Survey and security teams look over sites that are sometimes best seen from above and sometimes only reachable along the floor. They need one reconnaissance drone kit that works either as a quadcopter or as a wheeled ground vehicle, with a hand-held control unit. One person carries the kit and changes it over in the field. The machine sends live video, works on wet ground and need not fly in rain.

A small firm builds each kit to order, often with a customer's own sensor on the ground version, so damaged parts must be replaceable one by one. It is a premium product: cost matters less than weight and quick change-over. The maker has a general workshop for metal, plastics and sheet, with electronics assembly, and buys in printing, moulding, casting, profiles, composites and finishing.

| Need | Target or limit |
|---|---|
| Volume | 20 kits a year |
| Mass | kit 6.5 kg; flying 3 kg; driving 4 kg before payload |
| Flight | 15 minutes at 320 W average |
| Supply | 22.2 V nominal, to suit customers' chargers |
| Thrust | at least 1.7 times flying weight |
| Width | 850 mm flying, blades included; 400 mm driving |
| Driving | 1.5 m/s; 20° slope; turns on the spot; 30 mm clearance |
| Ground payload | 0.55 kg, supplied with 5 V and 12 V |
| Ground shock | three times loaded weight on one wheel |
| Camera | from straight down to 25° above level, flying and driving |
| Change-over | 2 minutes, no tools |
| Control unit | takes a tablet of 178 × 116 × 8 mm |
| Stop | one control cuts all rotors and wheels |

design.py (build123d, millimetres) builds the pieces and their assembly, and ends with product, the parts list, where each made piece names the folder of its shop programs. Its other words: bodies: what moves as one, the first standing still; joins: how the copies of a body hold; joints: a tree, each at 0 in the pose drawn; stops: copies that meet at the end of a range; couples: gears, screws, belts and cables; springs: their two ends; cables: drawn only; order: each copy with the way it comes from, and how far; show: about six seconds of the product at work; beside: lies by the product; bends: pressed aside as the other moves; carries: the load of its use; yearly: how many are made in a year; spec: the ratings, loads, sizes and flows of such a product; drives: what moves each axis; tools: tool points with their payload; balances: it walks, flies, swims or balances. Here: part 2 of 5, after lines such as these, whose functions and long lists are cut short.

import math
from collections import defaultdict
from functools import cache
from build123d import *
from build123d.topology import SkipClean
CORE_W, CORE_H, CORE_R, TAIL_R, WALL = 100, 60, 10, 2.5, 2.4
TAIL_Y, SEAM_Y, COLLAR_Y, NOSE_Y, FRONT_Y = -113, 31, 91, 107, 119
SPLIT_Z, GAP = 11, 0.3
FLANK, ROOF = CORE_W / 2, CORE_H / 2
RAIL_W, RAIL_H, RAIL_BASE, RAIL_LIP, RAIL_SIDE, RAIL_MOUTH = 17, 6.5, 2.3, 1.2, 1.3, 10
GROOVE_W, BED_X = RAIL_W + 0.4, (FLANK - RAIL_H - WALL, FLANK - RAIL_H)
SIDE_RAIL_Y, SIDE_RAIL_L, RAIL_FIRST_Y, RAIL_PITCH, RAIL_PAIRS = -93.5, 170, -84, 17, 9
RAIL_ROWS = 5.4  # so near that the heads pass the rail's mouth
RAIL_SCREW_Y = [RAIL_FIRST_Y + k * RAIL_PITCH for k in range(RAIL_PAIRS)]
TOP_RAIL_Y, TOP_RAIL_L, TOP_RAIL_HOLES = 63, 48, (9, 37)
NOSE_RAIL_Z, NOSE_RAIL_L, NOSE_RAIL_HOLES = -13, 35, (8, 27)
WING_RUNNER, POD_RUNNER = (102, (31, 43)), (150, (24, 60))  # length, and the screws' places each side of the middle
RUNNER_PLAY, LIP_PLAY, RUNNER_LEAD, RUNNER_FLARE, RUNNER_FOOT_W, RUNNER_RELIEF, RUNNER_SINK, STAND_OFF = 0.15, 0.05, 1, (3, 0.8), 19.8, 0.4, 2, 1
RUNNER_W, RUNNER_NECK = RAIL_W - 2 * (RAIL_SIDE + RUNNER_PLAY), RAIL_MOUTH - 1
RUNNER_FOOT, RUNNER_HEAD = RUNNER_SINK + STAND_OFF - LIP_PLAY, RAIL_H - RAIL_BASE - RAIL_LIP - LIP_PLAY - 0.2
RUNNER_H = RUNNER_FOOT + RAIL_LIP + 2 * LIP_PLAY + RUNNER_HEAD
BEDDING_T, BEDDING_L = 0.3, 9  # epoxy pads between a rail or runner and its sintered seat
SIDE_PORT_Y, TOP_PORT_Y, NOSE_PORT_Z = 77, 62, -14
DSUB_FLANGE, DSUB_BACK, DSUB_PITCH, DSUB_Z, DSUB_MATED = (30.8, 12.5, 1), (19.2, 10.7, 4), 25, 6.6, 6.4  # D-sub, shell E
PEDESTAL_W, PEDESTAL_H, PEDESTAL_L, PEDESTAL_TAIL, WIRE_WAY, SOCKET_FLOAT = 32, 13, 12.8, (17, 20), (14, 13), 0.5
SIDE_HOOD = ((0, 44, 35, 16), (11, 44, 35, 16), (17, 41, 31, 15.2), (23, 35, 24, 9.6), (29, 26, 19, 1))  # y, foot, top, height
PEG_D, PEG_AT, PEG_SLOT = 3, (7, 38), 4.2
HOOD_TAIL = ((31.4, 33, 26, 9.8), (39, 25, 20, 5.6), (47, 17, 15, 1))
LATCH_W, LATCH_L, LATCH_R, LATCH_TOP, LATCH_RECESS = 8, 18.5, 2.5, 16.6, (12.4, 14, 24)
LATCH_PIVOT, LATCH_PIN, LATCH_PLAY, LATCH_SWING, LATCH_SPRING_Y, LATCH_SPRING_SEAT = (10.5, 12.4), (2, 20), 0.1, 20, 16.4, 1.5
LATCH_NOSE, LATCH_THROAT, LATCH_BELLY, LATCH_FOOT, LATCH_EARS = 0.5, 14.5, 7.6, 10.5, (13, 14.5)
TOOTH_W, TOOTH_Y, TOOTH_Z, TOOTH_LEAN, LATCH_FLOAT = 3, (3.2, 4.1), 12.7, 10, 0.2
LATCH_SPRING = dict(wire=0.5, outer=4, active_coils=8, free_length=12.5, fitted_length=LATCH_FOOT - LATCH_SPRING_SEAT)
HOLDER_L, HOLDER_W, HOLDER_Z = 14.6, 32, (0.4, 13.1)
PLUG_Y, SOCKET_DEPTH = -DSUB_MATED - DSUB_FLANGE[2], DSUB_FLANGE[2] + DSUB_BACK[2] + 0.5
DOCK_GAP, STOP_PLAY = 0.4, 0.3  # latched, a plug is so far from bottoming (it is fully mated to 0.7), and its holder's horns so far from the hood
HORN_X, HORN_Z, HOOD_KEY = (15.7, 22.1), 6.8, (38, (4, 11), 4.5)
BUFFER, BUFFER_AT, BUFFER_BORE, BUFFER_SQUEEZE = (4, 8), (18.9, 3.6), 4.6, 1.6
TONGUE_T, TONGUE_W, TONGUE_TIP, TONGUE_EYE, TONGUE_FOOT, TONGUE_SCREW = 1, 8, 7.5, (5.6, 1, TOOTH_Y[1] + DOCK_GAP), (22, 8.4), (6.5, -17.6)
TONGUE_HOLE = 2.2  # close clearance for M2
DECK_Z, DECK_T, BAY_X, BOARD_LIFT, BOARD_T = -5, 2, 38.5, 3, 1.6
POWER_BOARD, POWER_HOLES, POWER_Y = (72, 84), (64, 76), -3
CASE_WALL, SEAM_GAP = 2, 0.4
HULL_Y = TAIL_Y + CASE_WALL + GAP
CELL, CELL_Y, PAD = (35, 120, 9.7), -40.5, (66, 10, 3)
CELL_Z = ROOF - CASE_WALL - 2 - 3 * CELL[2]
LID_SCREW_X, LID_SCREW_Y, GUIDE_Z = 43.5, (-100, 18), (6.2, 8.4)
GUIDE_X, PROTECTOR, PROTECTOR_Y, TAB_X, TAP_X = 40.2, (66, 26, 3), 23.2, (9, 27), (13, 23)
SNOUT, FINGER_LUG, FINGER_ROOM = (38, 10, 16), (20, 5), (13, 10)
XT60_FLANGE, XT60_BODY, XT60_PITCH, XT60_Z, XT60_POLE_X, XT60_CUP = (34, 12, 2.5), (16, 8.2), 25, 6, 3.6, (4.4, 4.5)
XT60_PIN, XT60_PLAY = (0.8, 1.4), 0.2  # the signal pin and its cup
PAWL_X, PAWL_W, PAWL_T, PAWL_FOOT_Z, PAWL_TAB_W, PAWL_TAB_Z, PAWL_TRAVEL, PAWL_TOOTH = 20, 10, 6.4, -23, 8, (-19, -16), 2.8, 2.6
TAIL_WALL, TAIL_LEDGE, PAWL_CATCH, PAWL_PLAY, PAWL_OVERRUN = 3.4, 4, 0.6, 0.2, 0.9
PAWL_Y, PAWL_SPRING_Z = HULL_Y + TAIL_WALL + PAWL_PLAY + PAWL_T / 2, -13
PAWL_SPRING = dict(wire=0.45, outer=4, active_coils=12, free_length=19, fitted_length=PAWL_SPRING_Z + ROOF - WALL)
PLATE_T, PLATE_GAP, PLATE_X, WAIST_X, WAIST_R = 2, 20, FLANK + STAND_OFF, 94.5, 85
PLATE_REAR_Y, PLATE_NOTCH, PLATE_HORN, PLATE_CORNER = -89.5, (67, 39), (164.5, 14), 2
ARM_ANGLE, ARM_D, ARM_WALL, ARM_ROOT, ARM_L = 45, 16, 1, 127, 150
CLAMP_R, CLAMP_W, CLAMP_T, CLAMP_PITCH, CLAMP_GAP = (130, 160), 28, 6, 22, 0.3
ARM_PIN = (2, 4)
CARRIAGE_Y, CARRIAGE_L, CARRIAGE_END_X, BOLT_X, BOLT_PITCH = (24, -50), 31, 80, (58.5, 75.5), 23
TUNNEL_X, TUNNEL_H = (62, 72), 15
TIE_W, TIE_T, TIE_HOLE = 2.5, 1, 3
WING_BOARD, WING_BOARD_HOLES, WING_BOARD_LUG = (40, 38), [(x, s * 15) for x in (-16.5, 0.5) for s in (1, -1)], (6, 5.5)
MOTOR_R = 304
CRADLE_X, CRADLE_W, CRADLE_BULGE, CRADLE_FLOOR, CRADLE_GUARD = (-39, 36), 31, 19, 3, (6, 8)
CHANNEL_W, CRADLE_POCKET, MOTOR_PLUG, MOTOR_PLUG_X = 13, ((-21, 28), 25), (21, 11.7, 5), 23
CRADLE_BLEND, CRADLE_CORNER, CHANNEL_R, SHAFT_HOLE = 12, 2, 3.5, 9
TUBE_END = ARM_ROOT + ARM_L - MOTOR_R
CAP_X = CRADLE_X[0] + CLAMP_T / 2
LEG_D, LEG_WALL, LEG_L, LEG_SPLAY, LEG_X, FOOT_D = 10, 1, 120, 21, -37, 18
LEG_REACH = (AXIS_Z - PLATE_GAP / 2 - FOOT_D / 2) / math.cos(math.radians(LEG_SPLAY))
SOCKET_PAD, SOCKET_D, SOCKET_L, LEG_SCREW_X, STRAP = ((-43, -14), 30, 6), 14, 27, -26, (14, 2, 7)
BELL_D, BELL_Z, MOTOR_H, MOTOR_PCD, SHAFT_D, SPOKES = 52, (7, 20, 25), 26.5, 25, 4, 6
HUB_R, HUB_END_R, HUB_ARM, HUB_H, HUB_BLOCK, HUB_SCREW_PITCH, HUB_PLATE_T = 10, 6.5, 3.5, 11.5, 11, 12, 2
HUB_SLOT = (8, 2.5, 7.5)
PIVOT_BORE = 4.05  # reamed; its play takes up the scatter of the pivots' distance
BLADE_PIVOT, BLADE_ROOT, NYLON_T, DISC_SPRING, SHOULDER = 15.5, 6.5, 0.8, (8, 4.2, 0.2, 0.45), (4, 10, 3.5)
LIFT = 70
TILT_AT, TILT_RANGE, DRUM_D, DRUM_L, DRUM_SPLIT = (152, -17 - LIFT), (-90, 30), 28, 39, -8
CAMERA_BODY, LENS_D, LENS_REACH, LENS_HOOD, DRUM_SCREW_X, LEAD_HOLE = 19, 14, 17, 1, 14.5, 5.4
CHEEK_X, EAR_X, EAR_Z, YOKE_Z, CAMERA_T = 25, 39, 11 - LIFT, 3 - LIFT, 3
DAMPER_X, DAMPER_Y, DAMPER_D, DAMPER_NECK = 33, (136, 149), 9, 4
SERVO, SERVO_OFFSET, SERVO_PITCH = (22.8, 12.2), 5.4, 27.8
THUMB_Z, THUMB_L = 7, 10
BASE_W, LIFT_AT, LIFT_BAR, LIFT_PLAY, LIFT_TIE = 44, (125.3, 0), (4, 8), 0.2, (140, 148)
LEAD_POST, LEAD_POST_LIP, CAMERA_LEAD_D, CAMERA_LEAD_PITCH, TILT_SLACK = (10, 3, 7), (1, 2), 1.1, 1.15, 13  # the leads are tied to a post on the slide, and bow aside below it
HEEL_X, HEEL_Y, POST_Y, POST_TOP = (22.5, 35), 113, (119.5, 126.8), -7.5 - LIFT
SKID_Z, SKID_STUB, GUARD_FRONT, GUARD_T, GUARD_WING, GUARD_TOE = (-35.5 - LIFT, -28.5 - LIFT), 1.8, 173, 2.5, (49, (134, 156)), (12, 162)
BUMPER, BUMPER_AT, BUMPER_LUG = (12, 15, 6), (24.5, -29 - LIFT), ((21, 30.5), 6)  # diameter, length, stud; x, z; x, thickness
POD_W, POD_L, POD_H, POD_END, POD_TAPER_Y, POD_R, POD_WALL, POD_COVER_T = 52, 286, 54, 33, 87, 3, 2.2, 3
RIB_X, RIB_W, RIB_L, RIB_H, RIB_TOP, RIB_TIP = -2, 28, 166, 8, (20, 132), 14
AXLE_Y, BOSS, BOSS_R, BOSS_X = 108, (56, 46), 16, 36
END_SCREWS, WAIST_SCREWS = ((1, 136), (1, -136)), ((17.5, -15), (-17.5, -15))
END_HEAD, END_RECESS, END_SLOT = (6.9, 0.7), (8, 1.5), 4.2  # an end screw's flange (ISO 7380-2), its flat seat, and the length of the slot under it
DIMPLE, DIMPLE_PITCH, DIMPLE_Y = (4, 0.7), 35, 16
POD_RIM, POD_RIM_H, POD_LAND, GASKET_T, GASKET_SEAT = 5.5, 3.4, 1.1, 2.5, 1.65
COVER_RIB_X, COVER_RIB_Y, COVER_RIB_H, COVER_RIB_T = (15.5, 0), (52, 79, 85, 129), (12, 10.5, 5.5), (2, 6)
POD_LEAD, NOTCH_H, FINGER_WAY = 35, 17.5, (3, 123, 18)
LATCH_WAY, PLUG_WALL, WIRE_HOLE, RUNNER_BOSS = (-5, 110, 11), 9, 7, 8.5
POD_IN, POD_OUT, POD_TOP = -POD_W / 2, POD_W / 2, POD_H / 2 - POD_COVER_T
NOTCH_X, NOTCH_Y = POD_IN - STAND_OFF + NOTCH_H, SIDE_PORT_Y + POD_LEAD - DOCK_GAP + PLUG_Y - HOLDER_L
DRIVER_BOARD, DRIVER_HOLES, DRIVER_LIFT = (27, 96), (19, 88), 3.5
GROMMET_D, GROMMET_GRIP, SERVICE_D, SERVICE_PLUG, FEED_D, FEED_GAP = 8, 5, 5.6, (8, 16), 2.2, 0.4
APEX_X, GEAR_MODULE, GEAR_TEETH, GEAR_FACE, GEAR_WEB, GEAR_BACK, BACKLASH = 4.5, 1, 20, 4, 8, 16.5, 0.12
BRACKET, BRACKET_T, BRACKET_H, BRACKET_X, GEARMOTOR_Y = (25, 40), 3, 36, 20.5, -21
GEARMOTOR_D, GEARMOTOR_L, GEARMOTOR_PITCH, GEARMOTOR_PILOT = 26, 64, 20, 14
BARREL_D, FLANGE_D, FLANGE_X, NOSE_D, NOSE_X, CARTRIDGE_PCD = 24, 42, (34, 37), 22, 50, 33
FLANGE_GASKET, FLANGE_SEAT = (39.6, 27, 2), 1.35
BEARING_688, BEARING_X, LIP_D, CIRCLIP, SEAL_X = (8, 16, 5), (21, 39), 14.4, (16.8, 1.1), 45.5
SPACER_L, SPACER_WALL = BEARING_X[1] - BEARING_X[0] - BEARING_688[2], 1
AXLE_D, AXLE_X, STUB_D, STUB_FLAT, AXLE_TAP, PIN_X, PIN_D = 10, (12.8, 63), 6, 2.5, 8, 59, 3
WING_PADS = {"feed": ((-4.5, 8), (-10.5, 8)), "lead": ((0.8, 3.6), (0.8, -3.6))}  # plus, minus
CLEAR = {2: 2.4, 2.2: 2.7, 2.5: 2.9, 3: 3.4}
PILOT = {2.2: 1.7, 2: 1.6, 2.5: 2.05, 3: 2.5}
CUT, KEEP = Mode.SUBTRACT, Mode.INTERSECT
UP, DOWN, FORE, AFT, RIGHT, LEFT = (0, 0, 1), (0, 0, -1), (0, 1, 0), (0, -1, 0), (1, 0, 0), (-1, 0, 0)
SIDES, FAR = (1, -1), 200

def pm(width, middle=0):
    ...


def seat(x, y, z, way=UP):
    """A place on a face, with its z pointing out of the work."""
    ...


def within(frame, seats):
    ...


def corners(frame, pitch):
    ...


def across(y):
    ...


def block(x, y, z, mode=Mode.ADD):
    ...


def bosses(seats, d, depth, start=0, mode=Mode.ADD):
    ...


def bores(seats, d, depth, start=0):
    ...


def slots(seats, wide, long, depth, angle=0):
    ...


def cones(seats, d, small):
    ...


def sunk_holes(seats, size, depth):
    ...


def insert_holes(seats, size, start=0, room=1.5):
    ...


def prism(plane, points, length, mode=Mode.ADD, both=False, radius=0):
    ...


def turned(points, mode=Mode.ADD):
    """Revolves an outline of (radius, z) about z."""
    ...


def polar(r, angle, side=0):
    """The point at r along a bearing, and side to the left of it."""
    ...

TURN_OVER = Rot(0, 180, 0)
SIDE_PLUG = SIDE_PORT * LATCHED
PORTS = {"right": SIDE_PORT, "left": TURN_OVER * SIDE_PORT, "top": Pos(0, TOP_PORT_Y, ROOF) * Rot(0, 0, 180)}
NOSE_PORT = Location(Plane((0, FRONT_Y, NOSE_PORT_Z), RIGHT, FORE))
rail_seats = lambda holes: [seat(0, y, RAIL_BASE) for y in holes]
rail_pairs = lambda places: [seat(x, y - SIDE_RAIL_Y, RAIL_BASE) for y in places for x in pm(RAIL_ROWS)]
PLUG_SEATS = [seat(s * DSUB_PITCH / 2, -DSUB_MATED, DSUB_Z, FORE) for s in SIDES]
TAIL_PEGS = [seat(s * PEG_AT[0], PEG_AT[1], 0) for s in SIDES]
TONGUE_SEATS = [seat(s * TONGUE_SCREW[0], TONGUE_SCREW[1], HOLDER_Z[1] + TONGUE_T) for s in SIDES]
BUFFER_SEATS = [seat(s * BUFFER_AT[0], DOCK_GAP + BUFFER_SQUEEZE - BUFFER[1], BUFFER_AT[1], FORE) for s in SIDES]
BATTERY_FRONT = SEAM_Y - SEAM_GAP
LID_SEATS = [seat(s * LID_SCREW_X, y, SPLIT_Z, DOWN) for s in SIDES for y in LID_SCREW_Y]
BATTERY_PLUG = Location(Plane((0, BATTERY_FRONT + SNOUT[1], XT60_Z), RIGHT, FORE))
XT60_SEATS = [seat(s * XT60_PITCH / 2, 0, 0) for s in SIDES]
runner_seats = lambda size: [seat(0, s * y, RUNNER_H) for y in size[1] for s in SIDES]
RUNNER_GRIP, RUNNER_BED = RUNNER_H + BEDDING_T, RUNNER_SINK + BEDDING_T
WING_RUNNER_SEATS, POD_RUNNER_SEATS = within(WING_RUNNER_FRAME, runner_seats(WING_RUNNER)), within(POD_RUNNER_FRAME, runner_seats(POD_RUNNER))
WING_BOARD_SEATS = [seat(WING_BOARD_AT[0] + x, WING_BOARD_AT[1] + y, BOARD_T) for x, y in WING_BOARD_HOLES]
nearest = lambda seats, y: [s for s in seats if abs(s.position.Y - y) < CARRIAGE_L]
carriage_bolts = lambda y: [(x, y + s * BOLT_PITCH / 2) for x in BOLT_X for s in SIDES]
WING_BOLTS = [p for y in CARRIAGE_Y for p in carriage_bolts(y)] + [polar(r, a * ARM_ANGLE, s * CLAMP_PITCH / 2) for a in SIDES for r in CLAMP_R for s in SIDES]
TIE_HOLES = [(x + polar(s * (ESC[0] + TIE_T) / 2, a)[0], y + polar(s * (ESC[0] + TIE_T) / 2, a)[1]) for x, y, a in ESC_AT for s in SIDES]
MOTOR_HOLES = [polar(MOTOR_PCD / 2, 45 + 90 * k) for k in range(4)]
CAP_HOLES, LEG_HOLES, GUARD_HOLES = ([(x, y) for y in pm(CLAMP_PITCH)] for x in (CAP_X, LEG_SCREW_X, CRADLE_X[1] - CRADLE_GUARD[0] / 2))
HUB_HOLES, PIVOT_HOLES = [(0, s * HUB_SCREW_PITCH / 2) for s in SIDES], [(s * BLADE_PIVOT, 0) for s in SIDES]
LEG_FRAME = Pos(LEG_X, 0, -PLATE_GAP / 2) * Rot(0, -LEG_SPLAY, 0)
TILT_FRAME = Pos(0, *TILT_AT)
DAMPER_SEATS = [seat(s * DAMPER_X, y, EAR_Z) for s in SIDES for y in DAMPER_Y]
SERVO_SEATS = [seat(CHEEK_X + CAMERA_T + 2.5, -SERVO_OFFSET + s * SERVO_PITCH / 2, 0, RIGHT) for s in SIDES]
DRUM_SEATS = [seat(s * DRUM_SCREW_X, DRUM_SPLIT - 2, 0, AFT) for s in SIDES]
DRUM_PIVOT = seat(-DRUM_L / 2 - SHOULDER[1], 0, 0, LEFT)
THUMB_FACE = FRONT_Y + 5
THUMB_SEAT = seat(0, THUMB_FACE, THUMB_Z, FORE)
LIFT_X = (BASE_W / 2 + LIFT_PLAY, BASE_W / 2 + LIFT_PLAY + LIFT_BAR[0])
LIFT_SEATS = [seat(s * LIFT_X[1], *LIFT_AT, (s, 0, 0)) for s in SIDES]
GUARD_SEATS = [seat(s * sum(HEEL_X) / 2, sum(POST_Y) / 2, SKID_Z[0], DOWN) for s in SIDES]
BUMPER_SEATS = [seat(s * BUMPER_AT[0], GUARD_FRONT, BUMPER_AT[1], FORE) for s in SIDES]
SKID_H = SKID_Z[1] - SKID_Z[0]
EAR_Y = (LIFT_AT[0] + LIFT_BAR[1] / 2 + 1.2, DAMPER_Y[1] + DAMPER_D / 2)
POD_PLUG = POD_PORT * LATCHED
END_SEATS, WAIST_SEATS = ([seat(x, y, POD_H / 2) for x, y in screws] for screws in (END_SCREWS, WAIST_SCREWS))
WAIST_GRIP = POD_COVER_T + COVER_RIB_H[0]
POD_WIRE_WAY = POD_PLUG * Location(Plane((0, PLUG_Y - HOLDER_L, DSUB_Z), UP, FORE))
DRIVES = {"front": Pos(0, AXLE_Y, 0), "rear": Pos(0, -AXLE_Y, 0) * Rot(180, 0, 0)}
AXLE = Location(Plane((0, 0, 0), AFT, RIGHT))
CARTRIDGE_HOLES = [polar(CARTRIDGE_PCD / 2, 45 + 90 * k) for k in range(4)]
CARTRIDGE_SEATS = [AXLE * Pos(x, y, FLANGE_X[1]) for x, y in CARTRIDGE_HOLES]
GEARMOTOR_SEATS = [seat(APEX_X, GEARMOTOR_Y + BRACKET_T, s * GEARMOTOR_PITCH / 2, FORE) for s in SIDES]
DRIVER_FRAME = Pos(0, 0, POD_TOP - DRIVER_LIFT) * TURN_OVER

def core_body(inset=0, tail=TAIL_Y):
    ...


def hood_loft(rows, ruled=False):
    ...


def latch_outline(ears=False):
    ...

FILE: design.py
def catch_y(z):
    """The tooth's catch, which meets the tongue's upper edge."""
    return TOOTH_Y[1] + (z - HOLDER_Z[1] - TONGUE_T) * math.tan(math.radians(TOOTH_LEAN))


def make_latch():
    """A rocker: a finger on its tail lifts the tooth out of a module's tongue. The catch leans 5 degrees less than the tooth's path, so that it drops in without play, and a pull keeps it shut."""
    ramp = TOOTH_Y[0] - (LATCH_THROAT - TOOTH_Z)
    with BuildPart() as part:
        extrude(Pos(0, 0, LATCH_FOOT) * latch_outline(), LATCH_TOP - LATCH_FOOT)
        extrude(Pos(0, 0, LATCH_FOOT) * latch_outline(ears=True), PEDESTAL_H - LATCH_FOOT)
        block(pm(FAR), (0, LATCH_BELLY), (0, LATCH_THROAT), CUT)
        prism(Plane.YZ, [(ramp, LATCH_THROAT), (TOOTH_Y[0], TOOTH_Z), (catch_y(TOOTH_Z), TOOTH_Z), (catch_y(LATCH_THROAT), LATCH_THROAT)], TOOTH_W / 2, both=True)
        bores([seat(LATCH_W / 2, *LATCH_PIVOT, RIGHT)], LATCH_PIN[0] + LATCH_PLAY, LATCH_W)
    return part.part


def coil_spring(wire, outer, fitted_length, **_):
    return ring(outer, outer - 2 * wire, fitted_length)


def make_latch_spring():
    return coil_spring(**LATCH_SPRING)


def make_pawl_spring():
    return coil_spring(**PAWL_SPRING)


def make_pawl():
    """Holds the battery; its tab looks out of the tail, and is pressed down. Its body covers the tab's slot from inside, up or down."""
    rear, front = pm(PAWL_T)
    with BuildPart() as part:
        prism(Plane.YZ, [(rear, PAWL_FOOT_Z), (front, PAWL_FOOT_Z), (front, DECK_Z), (PAWL_CATCH, DECK_Z), (PAWL_CATCH, DECK_Z + PAWL_TOOTH), (PAWL_CATCH - 0.8, DECK_Z + PAWL_TOOTH), (rear, DECK_Z)], PAWL_W / 2, both=True)
        block(pm(PAWL_TAB_W), (TAIL_Y - 2 - PAWL_Y, 0), PAWL_TAB_Z)
        bores([seat(0, 0, PAWL_SPRING_Z)], PAWL_SPRING["outer"] + 0.4, 20)
    return part.part


def rail_section(stock=0):
    """With stock, as it is extruded."""
    top, under, inside = RAIL_H + stock, RAIL_H - RAIL_LIP - stock, RAIL_W / 2 - RAIL_SIDE
    half = [(RAIL_W / 2, 0), (RAIL_W / 2, top), (RAIL_MOUTH / 2, top), (RAIL_MOUTH / 2, under), (inside, under), (inside, RAIL_BASE)]
    return half + [(-x, z) for x, z in half[::-1]]


def rail(length, seats, size):
    with BuildPart() as part:
        prism(across(length), rail_section(), length)
        sunk_holes(seats, size, RAIL_BASE)
    return part.part


def make_side_rail():
    return rail(SIDE_RAIL_L, rail_pairs(RAIL_SCREW_Y), 2)


def make_top_rail():
    return rail(TOP_RAIL_L, rail_seats(TOP_RAIL_HOLES), 2.5)


def make_nose_rail():
    return rail(NOSE_RAIL_L, rail_seats(NOSE_RAIL_HOLES), 2.5)


def bedding(width, holes, size):
    """A pad of epoxy paste. It cures while a ground gauge holds the rail or runner straight, and only then are the screws tightened, so that the sintered seat can't bend it"""
    with BuildPart() as part:
        block(pm(width), pm(BEDDING_L), (-BEDDING_T, 0))
        bores([seat(x, 0, 0) for x in holes], CLEAR[size], BEDDING_T)
    return part.part


def make_rail_bedding():
    return bedding(RAIL_W, pm(RAIL_ROWS), 2)


def make_runner_bedding():
    return bedding(RUNNER_FOOT_W, [0], 3)


def bare_board(size, holes, d):
    with BuildPart() as part:
        with BuildSketch():
            RectangleRounded(*size, 2)
            with Locations(*holes):
                Circle(d / 2, mode=CUT)
        extrude(amount=BOARD_T)
    return part.part


def make_power_board():
    return bare_board(POWER_BOARD, corners(Location(), POWER_HOLES), CLEAR[2.2])


# ---------------------------------------------------------------- battery


@cache
def xt60_room():
    with BuildPart() as part:
        block(pm(XT60_FLANGE[0] + 2 * XT60_PLAY), pm(XT60_FLANGE[1] + 2 * XT60_PLAY), (-XT60_FLANGE[2], 0))
        block(pm(XT60_BODY[0] + 2 * XT60_PLAY), pm(XT60_BODY[1] + 2 * XT60_PLAY), (-14, 0))
        bosses(XT60_SEATS, 3.5, 5.5, XT60_FLANGE[2])
    return part.part


def make_battery_tray():
    """Hangs between the carcass's guides. The protection board stands in slots before the cells, the plug in a snout before that; all three lie open upward, for one soldered unit. A finger draws it off by the lug under its tail"""
    half, inner, rear, front = BAY_X - GAP, CASE_WALL + GAP, CELL_Y - CELL[1] / 2 - GAP, BATTERY_FRONT - CASE_WALL
    with BuildPart() as part:
        block(pm(2 * half), (HULL_Y, BATTERY_FRONT), (DECK_Z + GAP, SPLIT_Z))
        block(pm(2 * GUIDE_X), (HULL_Y, BATTERY_FRONT), GUIDE_Z)
        chamfer(part.edges().filter_by(Axis.Z).group_by(Axis.Y)[-1], 1)
        block(pm(SNOUT[0]), (front, BATTERY_FRONT + SNOUT[1]), pm(SNOUT[2], XT60_Z))
        chamfer(part.edges().group_by(Axis.Y)[-1], 0.6)
        block(pm(FINGER_LUG[0]), (HULL_Y, HULL_Y + FINGER_LUG[1]), (-ROOF, DECK_Z + 1))
        with BuildSketch(Plane.XY.offset(SPLIT_Z)):
            with Locations((0, (TAIL_Y + BATTERY_FRONT) / 2)):
                RectangleRounded(CORE_W - 2 * inner, BATTERY_FRONT - TAIL_Y - 2 * inner, 1)
        extrude(amount=WALL)
        block(pm(2 * half - 3.6), (rear, CELL_Y + CELL[1] / 2 + GAP), (CELL_Z, FAR), CUT)
        block(pm(PROTECTOR[0] - 3), (rear, front), (CELL_Z, FAR), CUT)
        block(pm(PROTECTOR[0] + 2 * GAP), (PROTECTOR_Y - 0.2, PROTECTOR_Y + BOARD_T + 0.2), (CELL_Z, FAR), CUT)
        block(pm(PAWL_W + 1, PAWL_X), (PAWL_Y - PAWL_T / 2 - GAP, PAWL_Y + PAWL_CATCH + PAWL_OVERRUN), (DECK_Z, DECK_Z + PAWL_TOOTH + 0.5), CUT)
        add(BATTERY_PLUG * xt60_room(), mode=CUT)
        block(pm(XT60_BODY[0] + 2 * XT60_PLAY), (front, FAR), (XT60_Z, FAR), CUT)
        block(pm(SNOUT[0]), (BATTERY_FRONT + SNOUT[1] - XT60_FLANGE[2], FAR), (XT60_Z, FAR), CUT)
        sunk_holes(LID_SEATS, 2.5, WALL)
    return part.part


def make_battery_lid():
    """The core's back and tail; the pawl's tab looks through the tail."""
    front, snout, over_plug = BATTERY_FRONT - CASE_WALL, XT60_Z + SNOUT[2] / 2, XT60_Z + XT60_BODY[1] / 2 + GAP
    with BuildPart() as part:
        add(core_body())
        block(pm(FAR), (BATTERY_FRONT, FAR), pm(FAR), CUT)
        block(pm(FAR), (TAIL_Y + CASE_WALL, FAR), (-FAR, SPLIT_Z), CUT)
        for s in SIDES:
            block((s * (FLANK - RAIL_H), s * FAR), pm(2 * FAR), pm(GROOVE_W), CUT)
        block(pm(PAWL_TAB_W + 2 * GAP, PAWL_X), (-FAR, 0), (PAWL_TAB_Z[0] - PAWL_TRAVEL - GAP, PAWL_TAB_Z[1] + GAP), CUT)
        add(core_body(CASE_WALL) & Pos(0, BATTERY_FRONT - CASE_WALL - FAR, 0) * Box(FAR, 2 * FAR, FAR, mode=Mode.PRIVATE), mode=CUT)
        block(pm(SNOUT[0] + 2 * GAP), (0, FAR), (0, snout + GAP), CUT)
        # A tongue shuts the snout over the plug's joints
        block(pm(XT60_BODY[0]), (front, BATTERY_FRONT + SNOUT[1] - XT60_FLANGE[2] - GAP), (over_plug, snout))
        block(pm(XT60_BODY[0]), (front, BATTERY_FRONT), (snout, snout + GAP))
        bosses(LID_SEATS, 7, ROOF - SPLIT_Z - WALL - 3.4, WALL)
        for s in SIDES:
            for y in LID_SCREW_Y:
                block((s * LID_SCREW_X, s * (FLANK - 1)), pm(4, y), (SPLIT_Z + WALL, ROOF - CORE_R + 3))
        insert_holes(LID_SEATS, 2.5, WALL)
        # A hole locates the hood's tail, and a slot across the core clocks it
        locating, clocking = within(PORTS["top"], TAIL_PEGS)
        bores([locating], PEG_D + GAP, CASE_WALL)
        slots([clocking], PEG_D + GAP, PEG_SLOT, CASE_WALL)
    return part.part


def make_hood_tail():
    """The top block's run-out, which rides on the battery."""
    with BuildPart() as part:
        hood_loft(HOOD_TAIL)
        bosses(TAIL_PEGS, PEG_D, CASE_WALL - GAP)
    return part.part


def make_foam_pad():
    """Squeezed by a third, near a stiff wall: on the cells, and under the tablet"""
    with BuildPart() as part:
        with BuildSketch():
            RectangleRounded(*PAD[:2], 3)
        extrude(amount=PAD[2])
    return part.part


# ---------------------------------------------------------------- what every module docks with


def runner_outline(width, length):
    x, y = width / 2, length / 2
    half = [(x - RUNNER_LEAD, -y), (x, 2 * RUNNER_LEAD - y), (x, y - 2 * RUNNER_LEAD), (x - RUNNER_LEAD, y)]
    return half + [(-a, -b) for a, b in half]


def runner(size):
    """The rail's milled lips run between its head and its foot, with 0.05 each side, and the three faces flare at its ends; z = 0 is the face on the module"""
    length, (run, rise), neck_top = size[0], RUNNER_FLARE, RUNNER_H - RUNNER_HEAD
    with BuildPart() as part:
        prism(Plane.XY, runner_outline(RUNNER_FOOT_W, length), RUNNER_FOOT)
        prism(Plane.XY, runner_outline(RUNNER_NECK, length - 2 * run), RUNNER_H)
        prism(Plane.XY.offset(neck_top), runner_outline(RUNNER_W, length), RUNNER_HEAD)
        for s in SIDES:  # beside the rail, the foot clears the painted shells
            block((s * RAIL_W / 2, s * FAR), pm(FAR), (RUNNER_FOOT - RUNNER_RELIEF, RUNNER_H), CUT)
        for end in pm(length):
            for z, way in ((RUNNER_FOOT, -1), (neck_top, 1), (RUNNER_H, -1)):
                prism(Plane.YZ, [(end - math.copysign(run, end), z), (end, z), (end, z + way * rise)], RUNNER_FOOT_W, CUT, both=True)
        sunk_holes(runner_seats(size), 3, RUNNER_H)
    return part.part


def make_runner():
    """One for both carriages of a wing, which it keeps in line."""
    return runner(WING_RUNNER)


def make_pod_runner():
    return runner(POD_RUNNER)


def make_plug_holder():
    """Its two horns stop on the port's hood before the plug bottoms. Their buffers hold the tongue back against the latch with 46 N, where a pod pulls with 39 at most"""
    (inner, outer), back, tip = HORN_X, PLUG_Y - HOLDER_L, DOCK_GAP - STOP_PLAY
    horn = [(HOLDER_W / 2 - 2, back + 2), (outer, PLUG_Y), (outer, tip), (inner, tip), (inner, PLUG_Y), (HOLDER_W / 2 - 2, PLUG_Y)]
    with BuildPart() as part:
        block(pm(HOLDER_W), (back, PLUG_Y), HOLDER_Z)
        fillet(part.edges().filter_by(Axis.Y), 1.5)
        for s in SIDES:
            prism(Plane.XY.offset(HOLDER_Z[0]), [(s * x, y) for x, y in horn], HORN_Z - HOLDER_Z[0])
        bores(BUFFER_SEATS, BUFFER_BORE, BUFFER[1], -BUFFER[1])
        block(pm(DSUB_BACK[0] + 0.6), (PLUG_Y - 7.4, 0), (0, DSUB_Z + DSUB_BACK[1] / 2 + 0.2), CUT)
        block(pm(WIRE_WAY[0] + 1), (-FAR, 0), (1.8, 9), CUT)
        bores(PLUG_SEATS, CLEAR[3], FAR)
        insert_holes(TONGUE_SEATS, 2, TONGUE_T)
    return part.part


def tongue_outline():
    (foot, length), start = TONGUE_FOOT, TONGUE_SCREW[1] - TONGUE_FOOT[1] / 2
    half = [(foot / 2, start), (foot / 2, start + length), (TONGUE_W / 2, start + length), (TONGUE_W / 2, TONGUE_TIP)]
    with BuildSketch() as outline:
        Polygon(*half, *[(-x, y) for x, y in half[::-1]], align=None)
        fillet(outline.vertices(), 1)
        with Locations((0, sum(TONGUE_EYE[1:]) / 2)):
            RectangleRounded(TONGUE_EYE[0], TONGUE_EYE[2] - TONGUE_EYE[1], 0.3, mode=CUT)
        with Locations(*[(s * TONGUE_SCREW[0], TONGUE_SCREW[1]) for s in SIDES]):
            Circle(TONGUE_HOLE / 2, mode=CUT)
    return outline.sketch


def make_latch_tongue():
    with BuildPart() as part:
        extrude(tongue_outline(), TONGUE_T)
    return part.part

# ---------------------------------------------------------------- wings


def plate_outline():
    reach, half = PLATE_HORN
    waist = WAIST_X - half * math.sqrt(2)
    points = [(PLATE_X, PLATE_REAR_Y), polar(reach, -ARM_ANGLE, -half), polar(reach, -ARM_ANGLE, half), (WAIST_X, -waist), (WAIST_X, waist),
              polar(reach, ARM_ANGLE, -half), polar(reach, ARM_ANGLE, half), (PLATE_NOTCH[0], PLATE_NOTCH[0] + half * math.sqrt(2)), PLATE_NOTCH, (PLATE_X, PLATE_NOTCH[1])]
    with BuildSketch() as outline:
        Polygon(*points, align=None)
        sharp = [v for v in outline.vertices() if abs(v.X - WAIST_X) > 0.01]
        fillet(outline.vertices().filter_by_position(Axis.X, WAIST_X - 0.01, WAIST_X + 0.01), WAIST_R)
        fillet([v for v in outline.vertices() if any(v.distance_to(s) < 0.01 for s in sharp)], PLATE_CORNER)
    return outline.sketch


def wing_plate(ties=()):
    with BuildPart() as part:
        extrude(plate_outline(), PLATE_T)
        bores([seat(x, y, PLATE_T) for x, y in WING_BOLTS], CLEAR[3], PLATE_T)
        if ties:
            bores([seat(x, y, PLATE_T) for x, y in ties], TIE_HOLE, PLATE_T)
    return part.part


def make_upper_plate():
    return wing_plate(TIE_HOLES)


def make_lower_plate():
    return wing_plate()


def carriage(y):
    """It spaces the plates, and carries one end of the runner and of the wing board"""
    board = nearest(WING_BOARD_SEATS, y)
    block((PLATE_X + RUNNER_BED, CARRIAGE_END_X), pm(CARRIAGE_L, y), pm(PLATE_GAP))
    with BuildSketch(across(y)) as tunnel:
        with Locations((sum(TUNNEL_X) / 2, 0)):
            RectangleRounded(TUNNEL_X[1] - TUNNEL_X[0], TUNNEL_H, 2)
    bosses(board, *WING_BOARD_LUG, BOARD_T)
    for at in board:
        block(pm(WING_BOARD_LUG[0], at.position.X), (at.position.Y, y), (-WING_BOARD_LUG[1], 0))
    extrude(tunnel.sketch, CARRIAGE_L / 2, both=True, mode=CUT)
    bores(board, PILOT[2.2], WING_BOARD_LUG[1], BOARD_T)
    bores([seat(*p, PLATE_GAP / 2) for p in carriage_bolts(y)], CLEAR[3], PLATE_GAP)
    insert_holes(nearest(WING_RUNNER_SEATS, y), 3, RUNNER_GRIP)


def make_rear_carriage():
    with BuildPart() as part:
        carriage(CARRIAGE_Y[1])
    return part.part


def make_front_carriage():
    """Its neck carries the plug, and leads the wires between the plates."""
    start, end, outer = CARRIAGE_Y[0] + CARRIAGE_L / 2, SIDE_PORT_Y - DOCK_GAP + PLUG_Y - HOLDER_L, FLANK + HOLDER_Z[1]
    with BuildPart() as part:
        block((PLATE_X, outer), (start, end), pm(HOLDER_W + 1))
        fillet(part.edges().filter_by(Axis.Y), 1)
        carriage(CARRIAGE_Y[0])
        block((PLATE_X + 1.5, FAR), (start, end), pm(TUNNEL_H), CUT)
        insert_holes(within(SIDE_PLUG, PLUG_SEATS), 3, HOLDER_L + DSUB_FLANGE[2])
    return part.part


def make_tube_clamp():
    """Half a clamp, about the tube's axis x."""
    with BuildPart() as part:
        block(pm(CLAMP_T), pm(CLAMP_W), (CLAMP_GAP, PLATE_GAP / 2))
        bores([seat(CLAMP_T / 2, 0, 0, RIGHT)], ARM_D, CLAMP_T)
        bores([seat(0, s * CLAMP_PITCH / 2, PLATE_GAP / 2) for s in SIDES], CLEAR[3], PLATE_GAP)
        bores([seat(0, 0, PLATE_GAP / 2)], ARM_PIN[0], PLATE_GAP)  # for the pin that keeps the tube from twisting
    return part.part


ARM_PIN_R = (CLAMP_R[1], MOTOR_R + CAP_X)


def make_arm():
    with BuildPart() as part:
        with BuildSketch(Plane.YZ):
            Circle(ARM_D / 2)
            Circle(ARM_D / 2 - ARM_WALL, mode=CUT)
        extrude(amount=ARM_L)
        bores([seat(r - ARM_ROOT, 0, ARM_D / 2) for r in ARM_PIN_R], ARM_PIN[0] + 0.2, ARM_D / 2)
    return part.part


def make_leg():
    return ring(LEG_D, LEG_D - 2 * LEG_WALL, LEG_L)


def cradle_outline():
    with BuildSketch() as outline:
        with Locations((sum(CRADLE_X) / 2, 0)):
            RectangleRounded(CRADLE_X[1] - CRADLE_X[0], CRADLE_W, CRADLE_CORNER)
        Circle(CRADLE_BULGE)
        fillet([v for v in outline.vertices() if abs(v.X) < CRADLE_BULGE - 1], CRADLE_BLEND)
    return outline.sketch


def channel_outlines():
    """A channel from the tube to the tip, for the leads and their plug, and a pocket for the motor's screws."""
    outlines = []
    for (start, end), width in (((TUBE_END - 1, CRADLE_X[1] + 11), CHANNEL_W), CRADLE_POCKET):
        with BuildSketch() as outline:
            with Locations(((start + end) / 2, 0)):
                RectangleRounded(end - start, width, CHANNEL_R)
        outlines.append(outline.sketch)
    return outlines


def make_motor_cradle():
    """The tube's lower seat, the motor's floor over a channel for its leads, and a guard at the tip."""
    with BuildPart() as part:
        extrude(Pos(0, 0, -PLATE_GAP / 2) * cradle_outline(), PLATE_GAP / 2 + CRADLE_GUARD[1])
        block((-FAR, CRADLE_X[1] - CRADLE_GUARD[0]), pm(FAR), (-CLAMP_GAP, FAR), CUT)
        for outline in channel_outlines():
            extrude(Pos(0, 0, -CLAMP_GAP - CRADLE_FLOOR) * outline, -PLATE_GAP, mode=CUT)
        bores([seat(CRADLE_X[0], 0, 0, LEFT)], ARM_D, TUBE_END - CRADLE_X[0])
        with Locations(seat(TUBE_END, 0, 0, RIGHT)):  # the seat runs out round, into the channel
            Sphere(ARM_D / 2, 0, 90, align=None, mode=CUT)
        bores([seat(x, y, CRADLE_GUARD[1]) for x, y in MOTOR_HOLES + GUARD_HOLES], CLEAR[3], PLATE_GAP)
        bores([seat(x, y, 0) for x, y in CAP_HOLES + LEG_HOLES], 3, PLATE_GAP)  # M3
        bores([seat(0, 0, 0)], SHAFT_HOLE, PLATE_GAP)
    return part.part


def make_leg_socket():
    """Its pad bears on the cradle 12 mm each side of its screws; its strap closes the channel over the motor's plug"""
    top, (ends, width, thick), (narrow, thin, head), tip = -PLATE_GAP / 2, SOCKET_PAD, STRAP, GUARD_HOLES[0][0]
    with BuildPart() as part:
        with BuildSketch(Plane.XY.offset(top)):
            with Locations((sum(ends) / 2, 0)):
                RectangleRounded(ends[1] - ends[0], width, 4)
        extrude(amount=-thick)
        with BuildSketch(Plane.XY.offset(top)):
            with Locations(((ends[1] + tip) / 2, 0)):
                Rectangle(tip - ends[1], narrow)
            with Locations((tip, 0)):
                SlotOverall(width, head, rotation=90)
        extrude(amount=-thin)
        bosses([LEG_FRAME], SOCKET_D, SOCKET_L - 3, 3)
        bores([LEG_FRAME], LEG_D + 0.2, SOCKET_L, LEG_REACH - LEG_L)
        cones([LEG_FRAME * Pos(0, 0, -SOCKET_L) * TURN_OVER], LEG_D + 1.2, LEG_D)
        bores([seat(x, y, top) for x, y in LEG_HOLES + GUARD_HOLES], CLEAR[3], thick)
    return part.part


def make_wing_board():
    with BuildPart() as part:
        add(bare_board(WING_BOARD, WING_BOARD_HOLES, CLEAR[2.2]))
        bores([seat(x, y, BOARD_T) for pads in WING_PADS.values() for x, y in pads], 2.8, BOARD_T)
    return part.part


def hub_outline():
    slant = math.degrees(math.acos((HUB_R - HUB_END_R) / BLADE_PIVOT))
    (ax, ay), (bx, by) = polar(HUB_R, slant), polar(HUB_END_R, slant)
    bx += BLADE_PIVOT
    with BuildSketch() as outline:
        with BuildLine():
            for s in SIDES:
                ThreePointArc((-ax, s * ay), (0, s * HUB_R), (ax, s * ay))
                ThreePointArc((s * bx, by), (s * (BLADE_PIVOT + HUB_END_R), 0), (s * bx, -by))
                for t in SIDES:
                    Line((t * ax, s * ay), (t * bx, s * by))
        make_face()
    return outline.sketch


def hub_block_outline():
    with BuildSketch() as outline:
        SlotOverall(2 * HUB_R - 1, HUB_BLOCK, rotation=90)
    return outline.sketch


def make_propeller_hub():
    with BuildPart() as part:
        extrude(hub_outline(), HUB_ARM, dir=UP)
        extrude(hub_block_outline(), HUB_H, dir=UP)
        bores([seat(x, y, HUB_H) for x, y in HUB_HOLES], CLEAR[3], HUB_H)
        bores([seat(x, y, HUB_ARM) for x, y in PIVOT_HOLES], 3, HUB_ARM)  # M3
        bores([seat(0, 0, HUB_H)], SHAFT_D, HUB_H)
    return part.part


def hub_plate_blank():
    with BuildPart() as part:
        extrude(hub_outline(), HUB_PLATE_T, dir=UP)
        bores([seat(x, y, HUB_PLATE_T) for x, y in HUB_HOLES], CLEAR[3], HUB_PLATE_T)
        bores([seat(0, 0, HUB_PLATE_T)], SHAFT_D + GAP, HUB_PLATE_T)
        with BuildSketch():
            with Locations(*[(s * HUB_SLOT[2], 0) for s in SIDES]):
                SlotOverall(*HUB_SLOT[:2], rotation=90)
        extrude(amount=HUB_PLATE_T, mode=CUT)
    return part.part


def make_hub_plate():
    """Its reamed holes tie the two pivots together, and take half of each blade's 360 N."""
    with BuildPart() as part:
        add(hub_plate_blank())
        bores([seat(x, y, HUB_PLATE_T) for x, y in PIVOT_HOLES], PIVOT_BORE, HUB_PLATE_T)
    return part.part


# ---------------------------------------------------------------- camera


def make_camera_base():
    """Slides down the nose rail on to its socket; its flanks and two lips guide the slide."""
    face, foot, top = FRONT_Y + 0.5, NOSE_PORT_Z - PLUG_Y, NOSE_RAIL_Z + NOSE_RAIL_L - 5
    head = FRONT_Y - RAIL_LIP - 0.25
    with BuildPart() as part:
        prism(Plane.YZ, [(face, foot), (FRONT_Y + 13.4, foot), (FRONT_Y + 13.4, foot + 7), (THUMB_FACE, THUMB_Z - 1), (THUMB_FACE, THUMB_Z + 4), (FRONT_Y + 2.5, top), (face, top)], BASE_W / 2, both=True)
        block(pm(2 * LIFT_X[1]), (face, LIFT_AT[0] - LIFT_BAR[1] / 2 - LIFT_PLAY), (foot, top))
        block(pm(RUNNER_NECK), (head - 1, face), (foot, top))
        block(pm(RUNNER_W - 0.2), (head - RUNNER_HEAD + 0.2, head), (foot, top))
        block(pm(DSUB_BACK[0] + 2 * GAP), (face, FRONT_Y + DSUB_Z + DSUB_BACK[1] / 2 + GAP), (foot, foot + DSUB_BACK[2] + GAP), CUT)  # the plug's pocket is open toward the nose
        block(pm(WIRE_WAY[0]), pm(6, FRONT_Y + DSUB_Z), (foot, foot + 9.6), CUT)
        block(pm(WIRE_WAY[0]), (FRONT_Y + DSUB_Z, FAR), (foot + 6, FAR), CUT)  # the wires leave their sleeved cups upward, and bend to the front under the thumb screw
        bores(within(NOSE_PORT, PLUG_SEATS), PILOT[2.2], 8.6)
        insert_holes(LIFT_SEATS, 3, LIFT_X[1] - BASE_W / 2)
        insert_holes([THUMB_SEAT], 3, room=0)
        bores([THUMB_SEAT], CLEAR[3], 12)
        block(pm(9), (THUMB_FACE, FAR), pm(9, THUMB_Z), CUT)
    return part.part


def make_camera_slide():
    """Two slotted bars, which thumb screws clamp to the base, two ears for the dampers, two posts for the guard and one for the leads. Down, the camera sees all round under the aircraft; up, it is level with the rover's belly."""
    (y, z), ear, middle = LIFT_AT, (EAR_Z, EAR_Z + CAMERA_T), sum(LIFT_X) / 2
    with BuildPart() as part:
        block(pm(2 * LIFT_X[1]), LIFT_TIE, ear)
        (width, thick, height), (lip, lip_h) = LEAD_POST, LEAD_POST_LIP
        block(pm(width), (LIFT_TIE[0], LIFT_TIE[0] + thick), (ear[1], ear[1] + height))
        block(pm(width), (LIFT_TIE[0], LIFT_TIE[0] + thick + lip), (ear[1] + height - lip_h, ear[1] + height))
        for s in SIDES:
            plane = Plane.YZ.offset(s * middle)
            with BuildSketch(plane):
                with Locations((y, z - LIFT / 2)):
                    RectangleRounded(LIFT_BAR[1], LIFT + LIFT_BAR[1] + 2, 2)
                Polygon((y, ear[0]), (LIFT_TIE[1], ear[0]), (LIFT_TIE[1], ear[1]), (y, ear[1] + 18), align=None)
                with Locations((y, z - LIFT / 2)):
                    SlotOverall(LIFT + 3, CLEAR[3], rotation=90, mode=CUT)
            extrude(amount=LIFT_BAR[0] / 2, both=True)
            block((s * LIFT_X[0], s * EAR_X), EAR_Y, ear)
            block((s * LIFT_X[0], s * HEEL_X[1]), POST_Y, (SKID_Z[1], POST_TOP))
            block([s * x for x in LIFT_X], pm(LIFT_BAR[1], y), (POST_TOP - 4, z - LIFT - 3))
        bores(DAMPER_SEATS, DAMPER_NECK, CAMERA_T, -CAMERA_T)
        insert_holes(GUARD_SEATS, 3, SKID_H)
    return part.part


def make_camera_guard():
    """Two skids under the yoke, with a wing under the servo and toes beside the lens. On the rover their bumpers stand 19 mm ahead of the lens, and their rear ends on the nose's heels:
    a blow at full speed (5.8 J) squeezes the bumpers by 8 mm, and its 1.6 kN go straight into the collar, past camera, dampers, slide and rail."""
    (inner, outer), (low, high), (wing, (start, end)), (toe, toe_y), (lug, thick) = HEEL_X, SKID_Z, GUARD_WING, GUARD_TOE, BUMPER_LUG
    rear, front = HEEL_Y + GAP, GUARD_FRONT
    skid = [(inner, rear), (outer, rear), (outer, front - thick), (lug[1], front), (inner, front)]
    plate = [(inner, POST_Y[0]), (outer, POST_Y[0]), (wing, start), (wing, end), (lug[1], front), (toe, front), (toe, toe_y), (inner, toe_y - thick)]
    with BuildPart() as part:
        block(pm(2 * outer), POST_Y, (low, low + GUARD_T + 1))
        for s in SIDES:
            prism(Plane.XY.offset(low), [(s * x, y) for x, y in plate], GUARD_T)
            prism(Plane.XY.offset(low), [(s * x, y) for x, y in skid], SKID_H)
            block((s * inner, s * outer), (rear, POST_Y[0] - GAP), (high, high + SKID_STUB))
            block([s * x for x in lug], (front - thick, front), (low, BUMPER_AT[1] + BUMPER[0] / 2 - 1))
        insert_holes(BUMPER_SEATS, 3)
        sunk_holes(GUARD_SEATS, 3, SKID_H)
    return part.part


def make_camera_yoke():
    """About the tilt axis: two cheeks, for the servo and the bush, under a bar that hangs on the dampers."""
    top, (back, front) = YOKE_Z - TILT_AT[1], (y - TILT_AT[0] for y in EAR_Y)
    with BuildPart() as part:
        block(pm(2 * CHEEK_X), (-14, front), (top - CAMERA_T, top))
        for s in SIDES:
            block((s * CHEEK_X, s * EAR_X), (back, front), (top - CAMERA_T, top))
            prism(Plane.YZ.offset(s * (CHEEK_X + CAMERA_T / 2)), [(back, top), (front, top), (12, 4), (12, -9), (-23, -9)], CAMERA_T / 2, both=True)
        bosses([DRUM_PIVOT], 10, SHOULDER[1] - 2, 1.5)
        bores([DRUM_PIVOT], 5.7, SHOULDER[1])
        bosses(SERVO_SEATS, 5.5, CAMERA_T + 2.4, 2.5)
        block((DRUM_L / 2, FAR), pm(SERVO[0] + 0.6, -SERVO_OFFSET), pm(SERVO[1] + 0.6), CUT)
        bores(SERVO_SEATS, PILOT[2.2], 9)
        bores(within(TILT_FRAME.inverse(), DAMPER_SEATS), DAMPER_NECK, CAMERA_T, EAR_Z - YOKE_Z)
        block((-CHEEK_X, -DRUM_L / 2 + 4), (-7, -5), (DRUM_D / 2, top))  # the finger that the drum's lugs meet
    return part.part


def drum(lug):
    with Locations(seat(0, 0, 0, RIGHT)):
        Cylinder(DRUM_D / 2, DRUM_L)
    with Locations(Rot(lug, 0, 0) * Pos(-DRUM_L / 2 + 2, DRUM_D / 2, 0)):
        Box(4, 5, 2.4)


def make_camera_housing():
    with BuildPart() as part:
        drum(TILT_RANGE[1] + 36)
        block(pm(FAR), (DRUM_SPLIT, FAR), pm(FAR), KEEP)
        bosses([seat(0, LENS_REACH + LENS_HOOD, 0, FORE)], LENS_D + 4, 10)
        block(pm(CAMERA_BODY + 0.4), (DRUM_SPLIT, 2), pm(CAMERA_BODY + 0.4), CUT)
        bores([seat(0, LENS_REACH + LENS_HOOD, 0, FORE)], LENS_D + 0.4, LENS_REACH + LENS_HOOD)
        block((DRUM_L / 2 - 2.5, FAR), (-6.8, 3.8), pm(7.6), CUT)
        insert_holes([DRUM_PIVOT], 3, SHOULDER[1], 1)
        bores(DRUM_SEATS, PILOT[2.2], 6.8)
    return part.part


def make_camera_back():
    with BuildPart() as part:
        drum(122 - TILT_RANGE[0])
        block(pm(FAR), (-FAR, DRUM_SPLIT), pm(FAR), KEEP)
        bores(DRUM_SEATS, CLEAR[2.2], 2)
        bores(DRUM_SEATS, 4.8, 5, -5)
        bores([seat(0, DRUM_SPLIT + 2, -1.5, (0, 1, 0.6))], LEAD_HOLE, DRUM_D)
    return part.part


# ---------------------------------------------------------------- wheel pods


def pod_outline(inset=0, notched=True):
    end, tip = POD_OUT - POD_END, POD_L / 2
    points = [(POD_IN, -POD_TAPER_Y), (end, -tip), (POD_OUT, -tip), (POD_OUT, tip)]
    points += [(NOTCH_X + 2.5, tip), (NOTCH_X, tip - 8), (NOTCH_X, NOTCH_Y), (POD_IN, NOTCH_Y)] if notched else [(end, tip), (POD_IN, POD_TAPER_Y)]
    with BuildSketch() as outline:
        Polygon(*points, align=None)
        if inset:
            offset(amount=-inset, kind=Kind.INTERSECTION)
        fillet([v for v in outline.vertices() if not notched or abs(v.Y - NOTCH_Y) > POD_RIM + 1], max(POD_R + 1 - inset, 1))
    return outline.sketch


def pod_rib(inset=0):
    """The raised rib, with chamfered ends."""
    sections = []
    for z, width, length, tip, slant in ((0, RIB_W, RIB_L, RIB_TIP, 17), (RIB_H - inset, *RIB_TOP, RIB_TOP[0] - 1, 0.5)):
        x, y, t = width / 2 - inset, length / 2 - inset, tip / 2 - inset
        half = [(t, -y), (x, slant - y), (x, y - slant), (t, y)]
        with BuildSketch(Plane((RIB_X, 0, -POD_H / 2 - z))) as section:
            Polygon(*half, *[(-a, -b) for a, b in half], align=None)
        sections.append(section.sketch)
    return sections


def gasket_outline(grow=0):
    with BuildSketch() as outline:
        add(pod_outline(POD_LAND + 0.2 - grow))
        add(pod_outline(POD_RIM - POD_LAND - 0.2 + grow), mode=CUT)
    return outline.sketch


def make_pod_housing():
    floor = -POD_H / 2
    with BuildPart() as part:
        extrude(Pos(0, 0, floor) * pod_outline(notched=False), POD_TOP - floor)
        fillet(part.edges().group_by(Axis.Z)[0], POD_R)
        block((-FAR, NOTCH_X), (NOTCH_Y, FAR), (-SIDE_HOOD[0][1] / 2 - 0.6, FAR), CUT)  # room for the core's side block
        loft(pod_rib(), ruled=True)
        with BuildSketch(Plane.YZ.offset(POD_OUT)):
            with Locations(*[(s * AXLE_Y, 0) for s in SIDES]):
                RectangleRounded(*BOSS, BOSS_R)
        extrude(amount=BOSS_X - POD_OUT)
        fillet(part.edges().group_by(Axis.X)[-1], 2)
        extrude(Pos(0, 0, floor + POD_WALL) * pod_outline(POD_WALL + 0.3), POD_TOP - floor - POD_WALL - POD_RIM_H, mode=CUT)
        extrude(pod_outline(POD_RIM), POD_H, mode=CUT)
        loft(pod_rib(CASE_WALL), ruled=True, mode=CUT)
        block(pm(12, RIB_X), pm(RIB_TOP[1] - 10), (floor, floor + POD_WALL), CUT)
        bores([seat(x, DIMPLE_Y, floor, DOWN) for x in pm(DIMPLE_PITCH, RIB_X)], *DIMPLE)
        # Seats for the plug, the runner, the drives and the cover, and room for the core's latch and a finger
        block((POD_IN + 2, NOTCH_X - 3), (NOTCH_Y - PLUG_WALL, NOTCH_Y), (floor + 2, 17))
        bores([POD_WIRE_WAY], WIRE_HOLE, PLUG_WALL)
        insert_holes(within(POD_PLUG, PLUG_SEATS), 3, HOLDER_L + DSUB_FLANGE[2])
        for reach, start, width in (FINGER_WAY, LATCH_WAY):
            block((NOTCH_X + 2, reach + 2), (start - 2, POD_L / 2 - 2), pm(width + 4))
        for reach, start, width in (FINGER_WAY, LATCH_WAY):
            block((NOTCH_X, reach), (start, FAR), pm(width), CUT)
        block((POD_IN + 2, POD_IN + RUNNER_BED + POD_WALL), pm(POD_RUNNER[0] + 2 * POD_WALL), pm(RUNNER_FOOT_W + 2 * POD_WALL))
        bosses(POD_RUNNER_SEATS, 8, RUNNER_BOSS, RUNNER_H)
        for at in POD_RUNNER_SEATS:
            block((POD_IN + 2, POD_IN + POD_RIM + RUNNER_SINK), pm(3, at.position.Y), (floor + 2, POD_TOP - 2))
        block((-FAR, POD_IN + RUNNER_BED), pm(POD_RUNNER[0] + 0.4), pm(RUNNER_FOOT_W + 0.4), CUT)
        insert_holes(POD_RUNNER_SEATS, 3, RUNNER_GRIP, 1)
        for drive in DRIVES.values():
            face = [drive * AXLE * Pos(0, 0, BOSS_X)]
            bosses(face, FLANGE_D - 2, BOSS_X - BRACKET_X - 3, 3)
            bores(face, FLANGE_D + 0.6, BOSS_X - FLANGE_X[0])
            add(drive * AXLE * Pos(0, 0, FLANGE_X[0] - FLANGE_SEAT) * ring(FLANGE_GASKET[0] + 0.4, FLANGE_GASKET[1] - 0.4, FLANGE_SEAT), mode=CUT)
            bores(face, BARREL_D + 0.4, BOSS_X - BRACKET_X)
            bores(within(drive, CARTRIDGE_SEATS), CLEAR[3], FLANGE_X[1] - BRACKET_X)
        bosses(END_SEATS, 8, 9, POD_COVER_T)
        insert_holes(END_SEATS, 3, POD_COVER_T)
        bosses(WAIST_SEATS, 8, 9, WAIST_GRIP)
        for x, y in WAIST_SCREWS:
            block((x, math.copysign(POD_OUT - 2, x)), pm(8, y), (POD_H / 2 - WAIST_GRIP - 9, POD_H / 2 - WAIST_GRIP))
        insert_holes(WAIST_SEATS, 3, WAIST_GRIP)
        extrude(Pos(0, 0, POD_TOP) * gasket_outline(0.2), -GASKET_SEAT, mode=CUT)
        bores([seat(POD_OUT, 0, 0, RIGHT)], GROMMET_D, POD_WALL + 1)
    return part.part


def make_pod_cover():
    """It carries the driver board; its ribs keep the gasket squeezed between the screws."""
    (side, middle), (cross, notch, bracket, end), (deep, over_motor, over_bracket), (thin, thick) = COVER_RIB_X, COVER_RIB_Y, COVER_RIB_H, COVER_RIB_T
    with BuildPart() as part:
        # Ribs and bosses
        bosses(WAIST_SEATS, 8, deep, POD_COVER_T)
        extrude(pod_outline(POD_RIM + GAP), POD_H, mode=KEEP)
        block(pm(thin, -side), (-bracket, notch), (POD_TOP - deep, POD_TOP))
        block(pm(thin, side), pm(2 * bracket), (POD_TOP - deep, POD_TOP))
        for s in SIDES:
            block(pm(2 * side), pm(thin, s * cross), (POD_TOP - over_motor, POD_TOP))
            block(pm(thick, middle), (s * cross, s * bracket), (POD_TOP - over_motor, POD_TOP))
            for x in (middle, side):
                block(pm(thick, x), (s * cross, s * end), (POD_TOP - over_bracket, POD_TOP))
        bosses(corners(DRIVER_FRAME, DRIVER_HOLES), 5.5, DRIVER_LIFT)
        extrude(Pos(0, 0, POD_TOP) * pod_outline(notched=False), POD_COVER_T)
        fillet(part.edges().group_by(Axis.Z)[-1], POD_COVER_T - 0.8)
        bores(corners(DRIVER_FRAME, DRIVER_HOLES), PILOT[2.2], DRIVER_LIFT + 1.9)
        # The waist screws locate it; the end screws seal on flat seats, over slots that take up the scatter of its length
        sunk_holes(WAIST_SEATS, 3, WAIST_GRIP)
        bores(END_SEATS, *END_RECESS)
        slots(END_SEATS, CLEAR[3], END_SLOT, POD_COVER_T, 90)
    return part.part


def make_flange_gasket():
    """Seals a cartridge to the housing; its holes are under size, to seal on the four screws"""
    with BuildPart() as part:
        add(ring(*FLANGE_GASKET))
        bores([seat(x, y, FLANGE_GASKET[2]) for x, y in CARTRIDGE_HOLES], 2.8, FLANGE_GASKET[2])
    return part.part


def make_pod_gasket():
    with BuildPart() as part:
        extrude(gasket_outline(), GASKET_T)
    return part.part


def make_driver_board():
    return bare_board(DRIVER_BOARD, corners(Location(), DRIVER_HOLES), CLEAR[2.2])


def make_drive_bracket():
    """An angle that sets the gearmotor square to the axle"""
    with BuildPart() as part:
        block((BRACKET_X - BRACKET_T, BRACKET_X), (GEARMOTOR_Y, GEARMOTOR_Y + BRACKET[1]), pm(BRACKET_H))
        block((BRACKET_X - BRACKET[0], BRACKET_X), (GEARMOTOR_Y, GEARMOTOR_Y + BRACKET_T), pm(BRACKET_H))
        bores([seat(BRACKET_X, 0, 0, RIGHT)], BARREL_D, BRACKET_T)
        bores(CARTRIDGE_SEATS, 3, BRACKET_T, FLANGE_X[1] - BRACKET_X)  # M3
        bores([seat(APEX_X, GEARMOTOR_Y, 0, AFT)], GEARMOTOR_PILOT, BRACKET_T)
        bores(GEARMOTOR_SEATS, CLEAR[3], BRACKET_T)
    return part.part


BREAK, BARREL_PLAY, BARREL_START, CIRCLIP_X = 0.5, 0.03, BRACKET_X - BRACKET_T, BEARING_X[1] + BEARING_688[2]

def make_bearing_housing():
    """Along z: both bearings, their clip and the seal lie in one bore"""
    bore, barrel, lip = BEARING_688[1] / 2, (BARREL_D - BARREL_PLAY) / 2, LIP_D / 2
    with BuildPart() as part:
        turned([(lip, BARREL_START), (barrel - BREAK, BARREL_START), (barrel, BARREL_START + BREAK), (barrel, FLANGE_X[0]), (FLANGE_D / 2, FLANGE_X[0]), (FLANGE_D / 2, FLANGE_X[1]),
                (NOSE_D / 2, FLANGE_X[1]), (NOSE_D / 2, NOSE_X - BREAK), (NOSE_D / 2 - BREAK, NOSE_X), (bore + BREAK, NOSE_X), (bore, NOSE_X - BREAK), (bore, BEARING_X[0]), (lip, BEARING_X[0])])
        bores([seat(0, 0, CIRCLIP_X + CIRCLIP[1])], *CIRCLIP)
        bores([seat(x, y, FLANGE_X[1]) for x, y in CARTRIDGE_HOLES], CLEAR[3], FLANGE_X[1] - FLANGE_X[0])
    return part.part


INNER_SPACER = (BEARING_688[0] + 2 * SPACER_WALL, BEARING_688[0] + 0.1)
OUTER_SPACER = (BEARING_688[1] - 0.1, BEARING_688[1] - 2 * SPACER_WALL)


def make_inner_spacer():
    return ring(*INNER_SPACER, SPACER_L)


def make_outer_spacer():
    return ring(*OUTER_SPACER, SPACER_L)


STUB_END, AXLE_PLAY = BEARING_X[0] + GAP, 0.03
AXLE_PROFILE = [((STUB_D - AXLE_PLAY) / 2 - GAP, AXLE_X[0]), ((STUB_D - AXLE_PLAY) / 2, AXLE_X[0] + GAP), ((STUB_D - AXLE_PLAY) / 2, STUB_END), (BEARING_688[0] / 2 - GAP, STUB_END),
                (BEARING_688[0] / 2, STUB_END + GAP), (BEARING_688[0] / 2, CIRCLIP_X), ((AXLE_D - AXLE_PLAY) / 2, CIRCLIP_X), ((AXLE_D - AXLE_PLAY) / 2, AXLE_X[1] - BREAK), ((AXLE_D - AXLE_PLAY) / 2 - BREAK, AXLE_X[1])]


def make_axle():
    """Along z: the gear's flatted stub, the bearings' seat, the seal's land"""
    with BuildPart() as part:
        turned([(0, AXLE_X[0]), *AXLE_PROFILE, (0, AXLE_X[1])])
        block((STUB_FLAT, FAR), pm(FAR), (0, STUB_END), CUT)
        bores([seat(0, 0, AXLE_X[0], DOWN)], 3, AXLE_TAP)  # M3
        bores([seat(0, 0, AXLE_X[0], DOWN)], 2.5, AXLE_TAP + 2)
        bores([seat(AXLE_D / 2, 0, PIN_X, RIGHT)], PIN_D, AXLE_D)
    return part.part
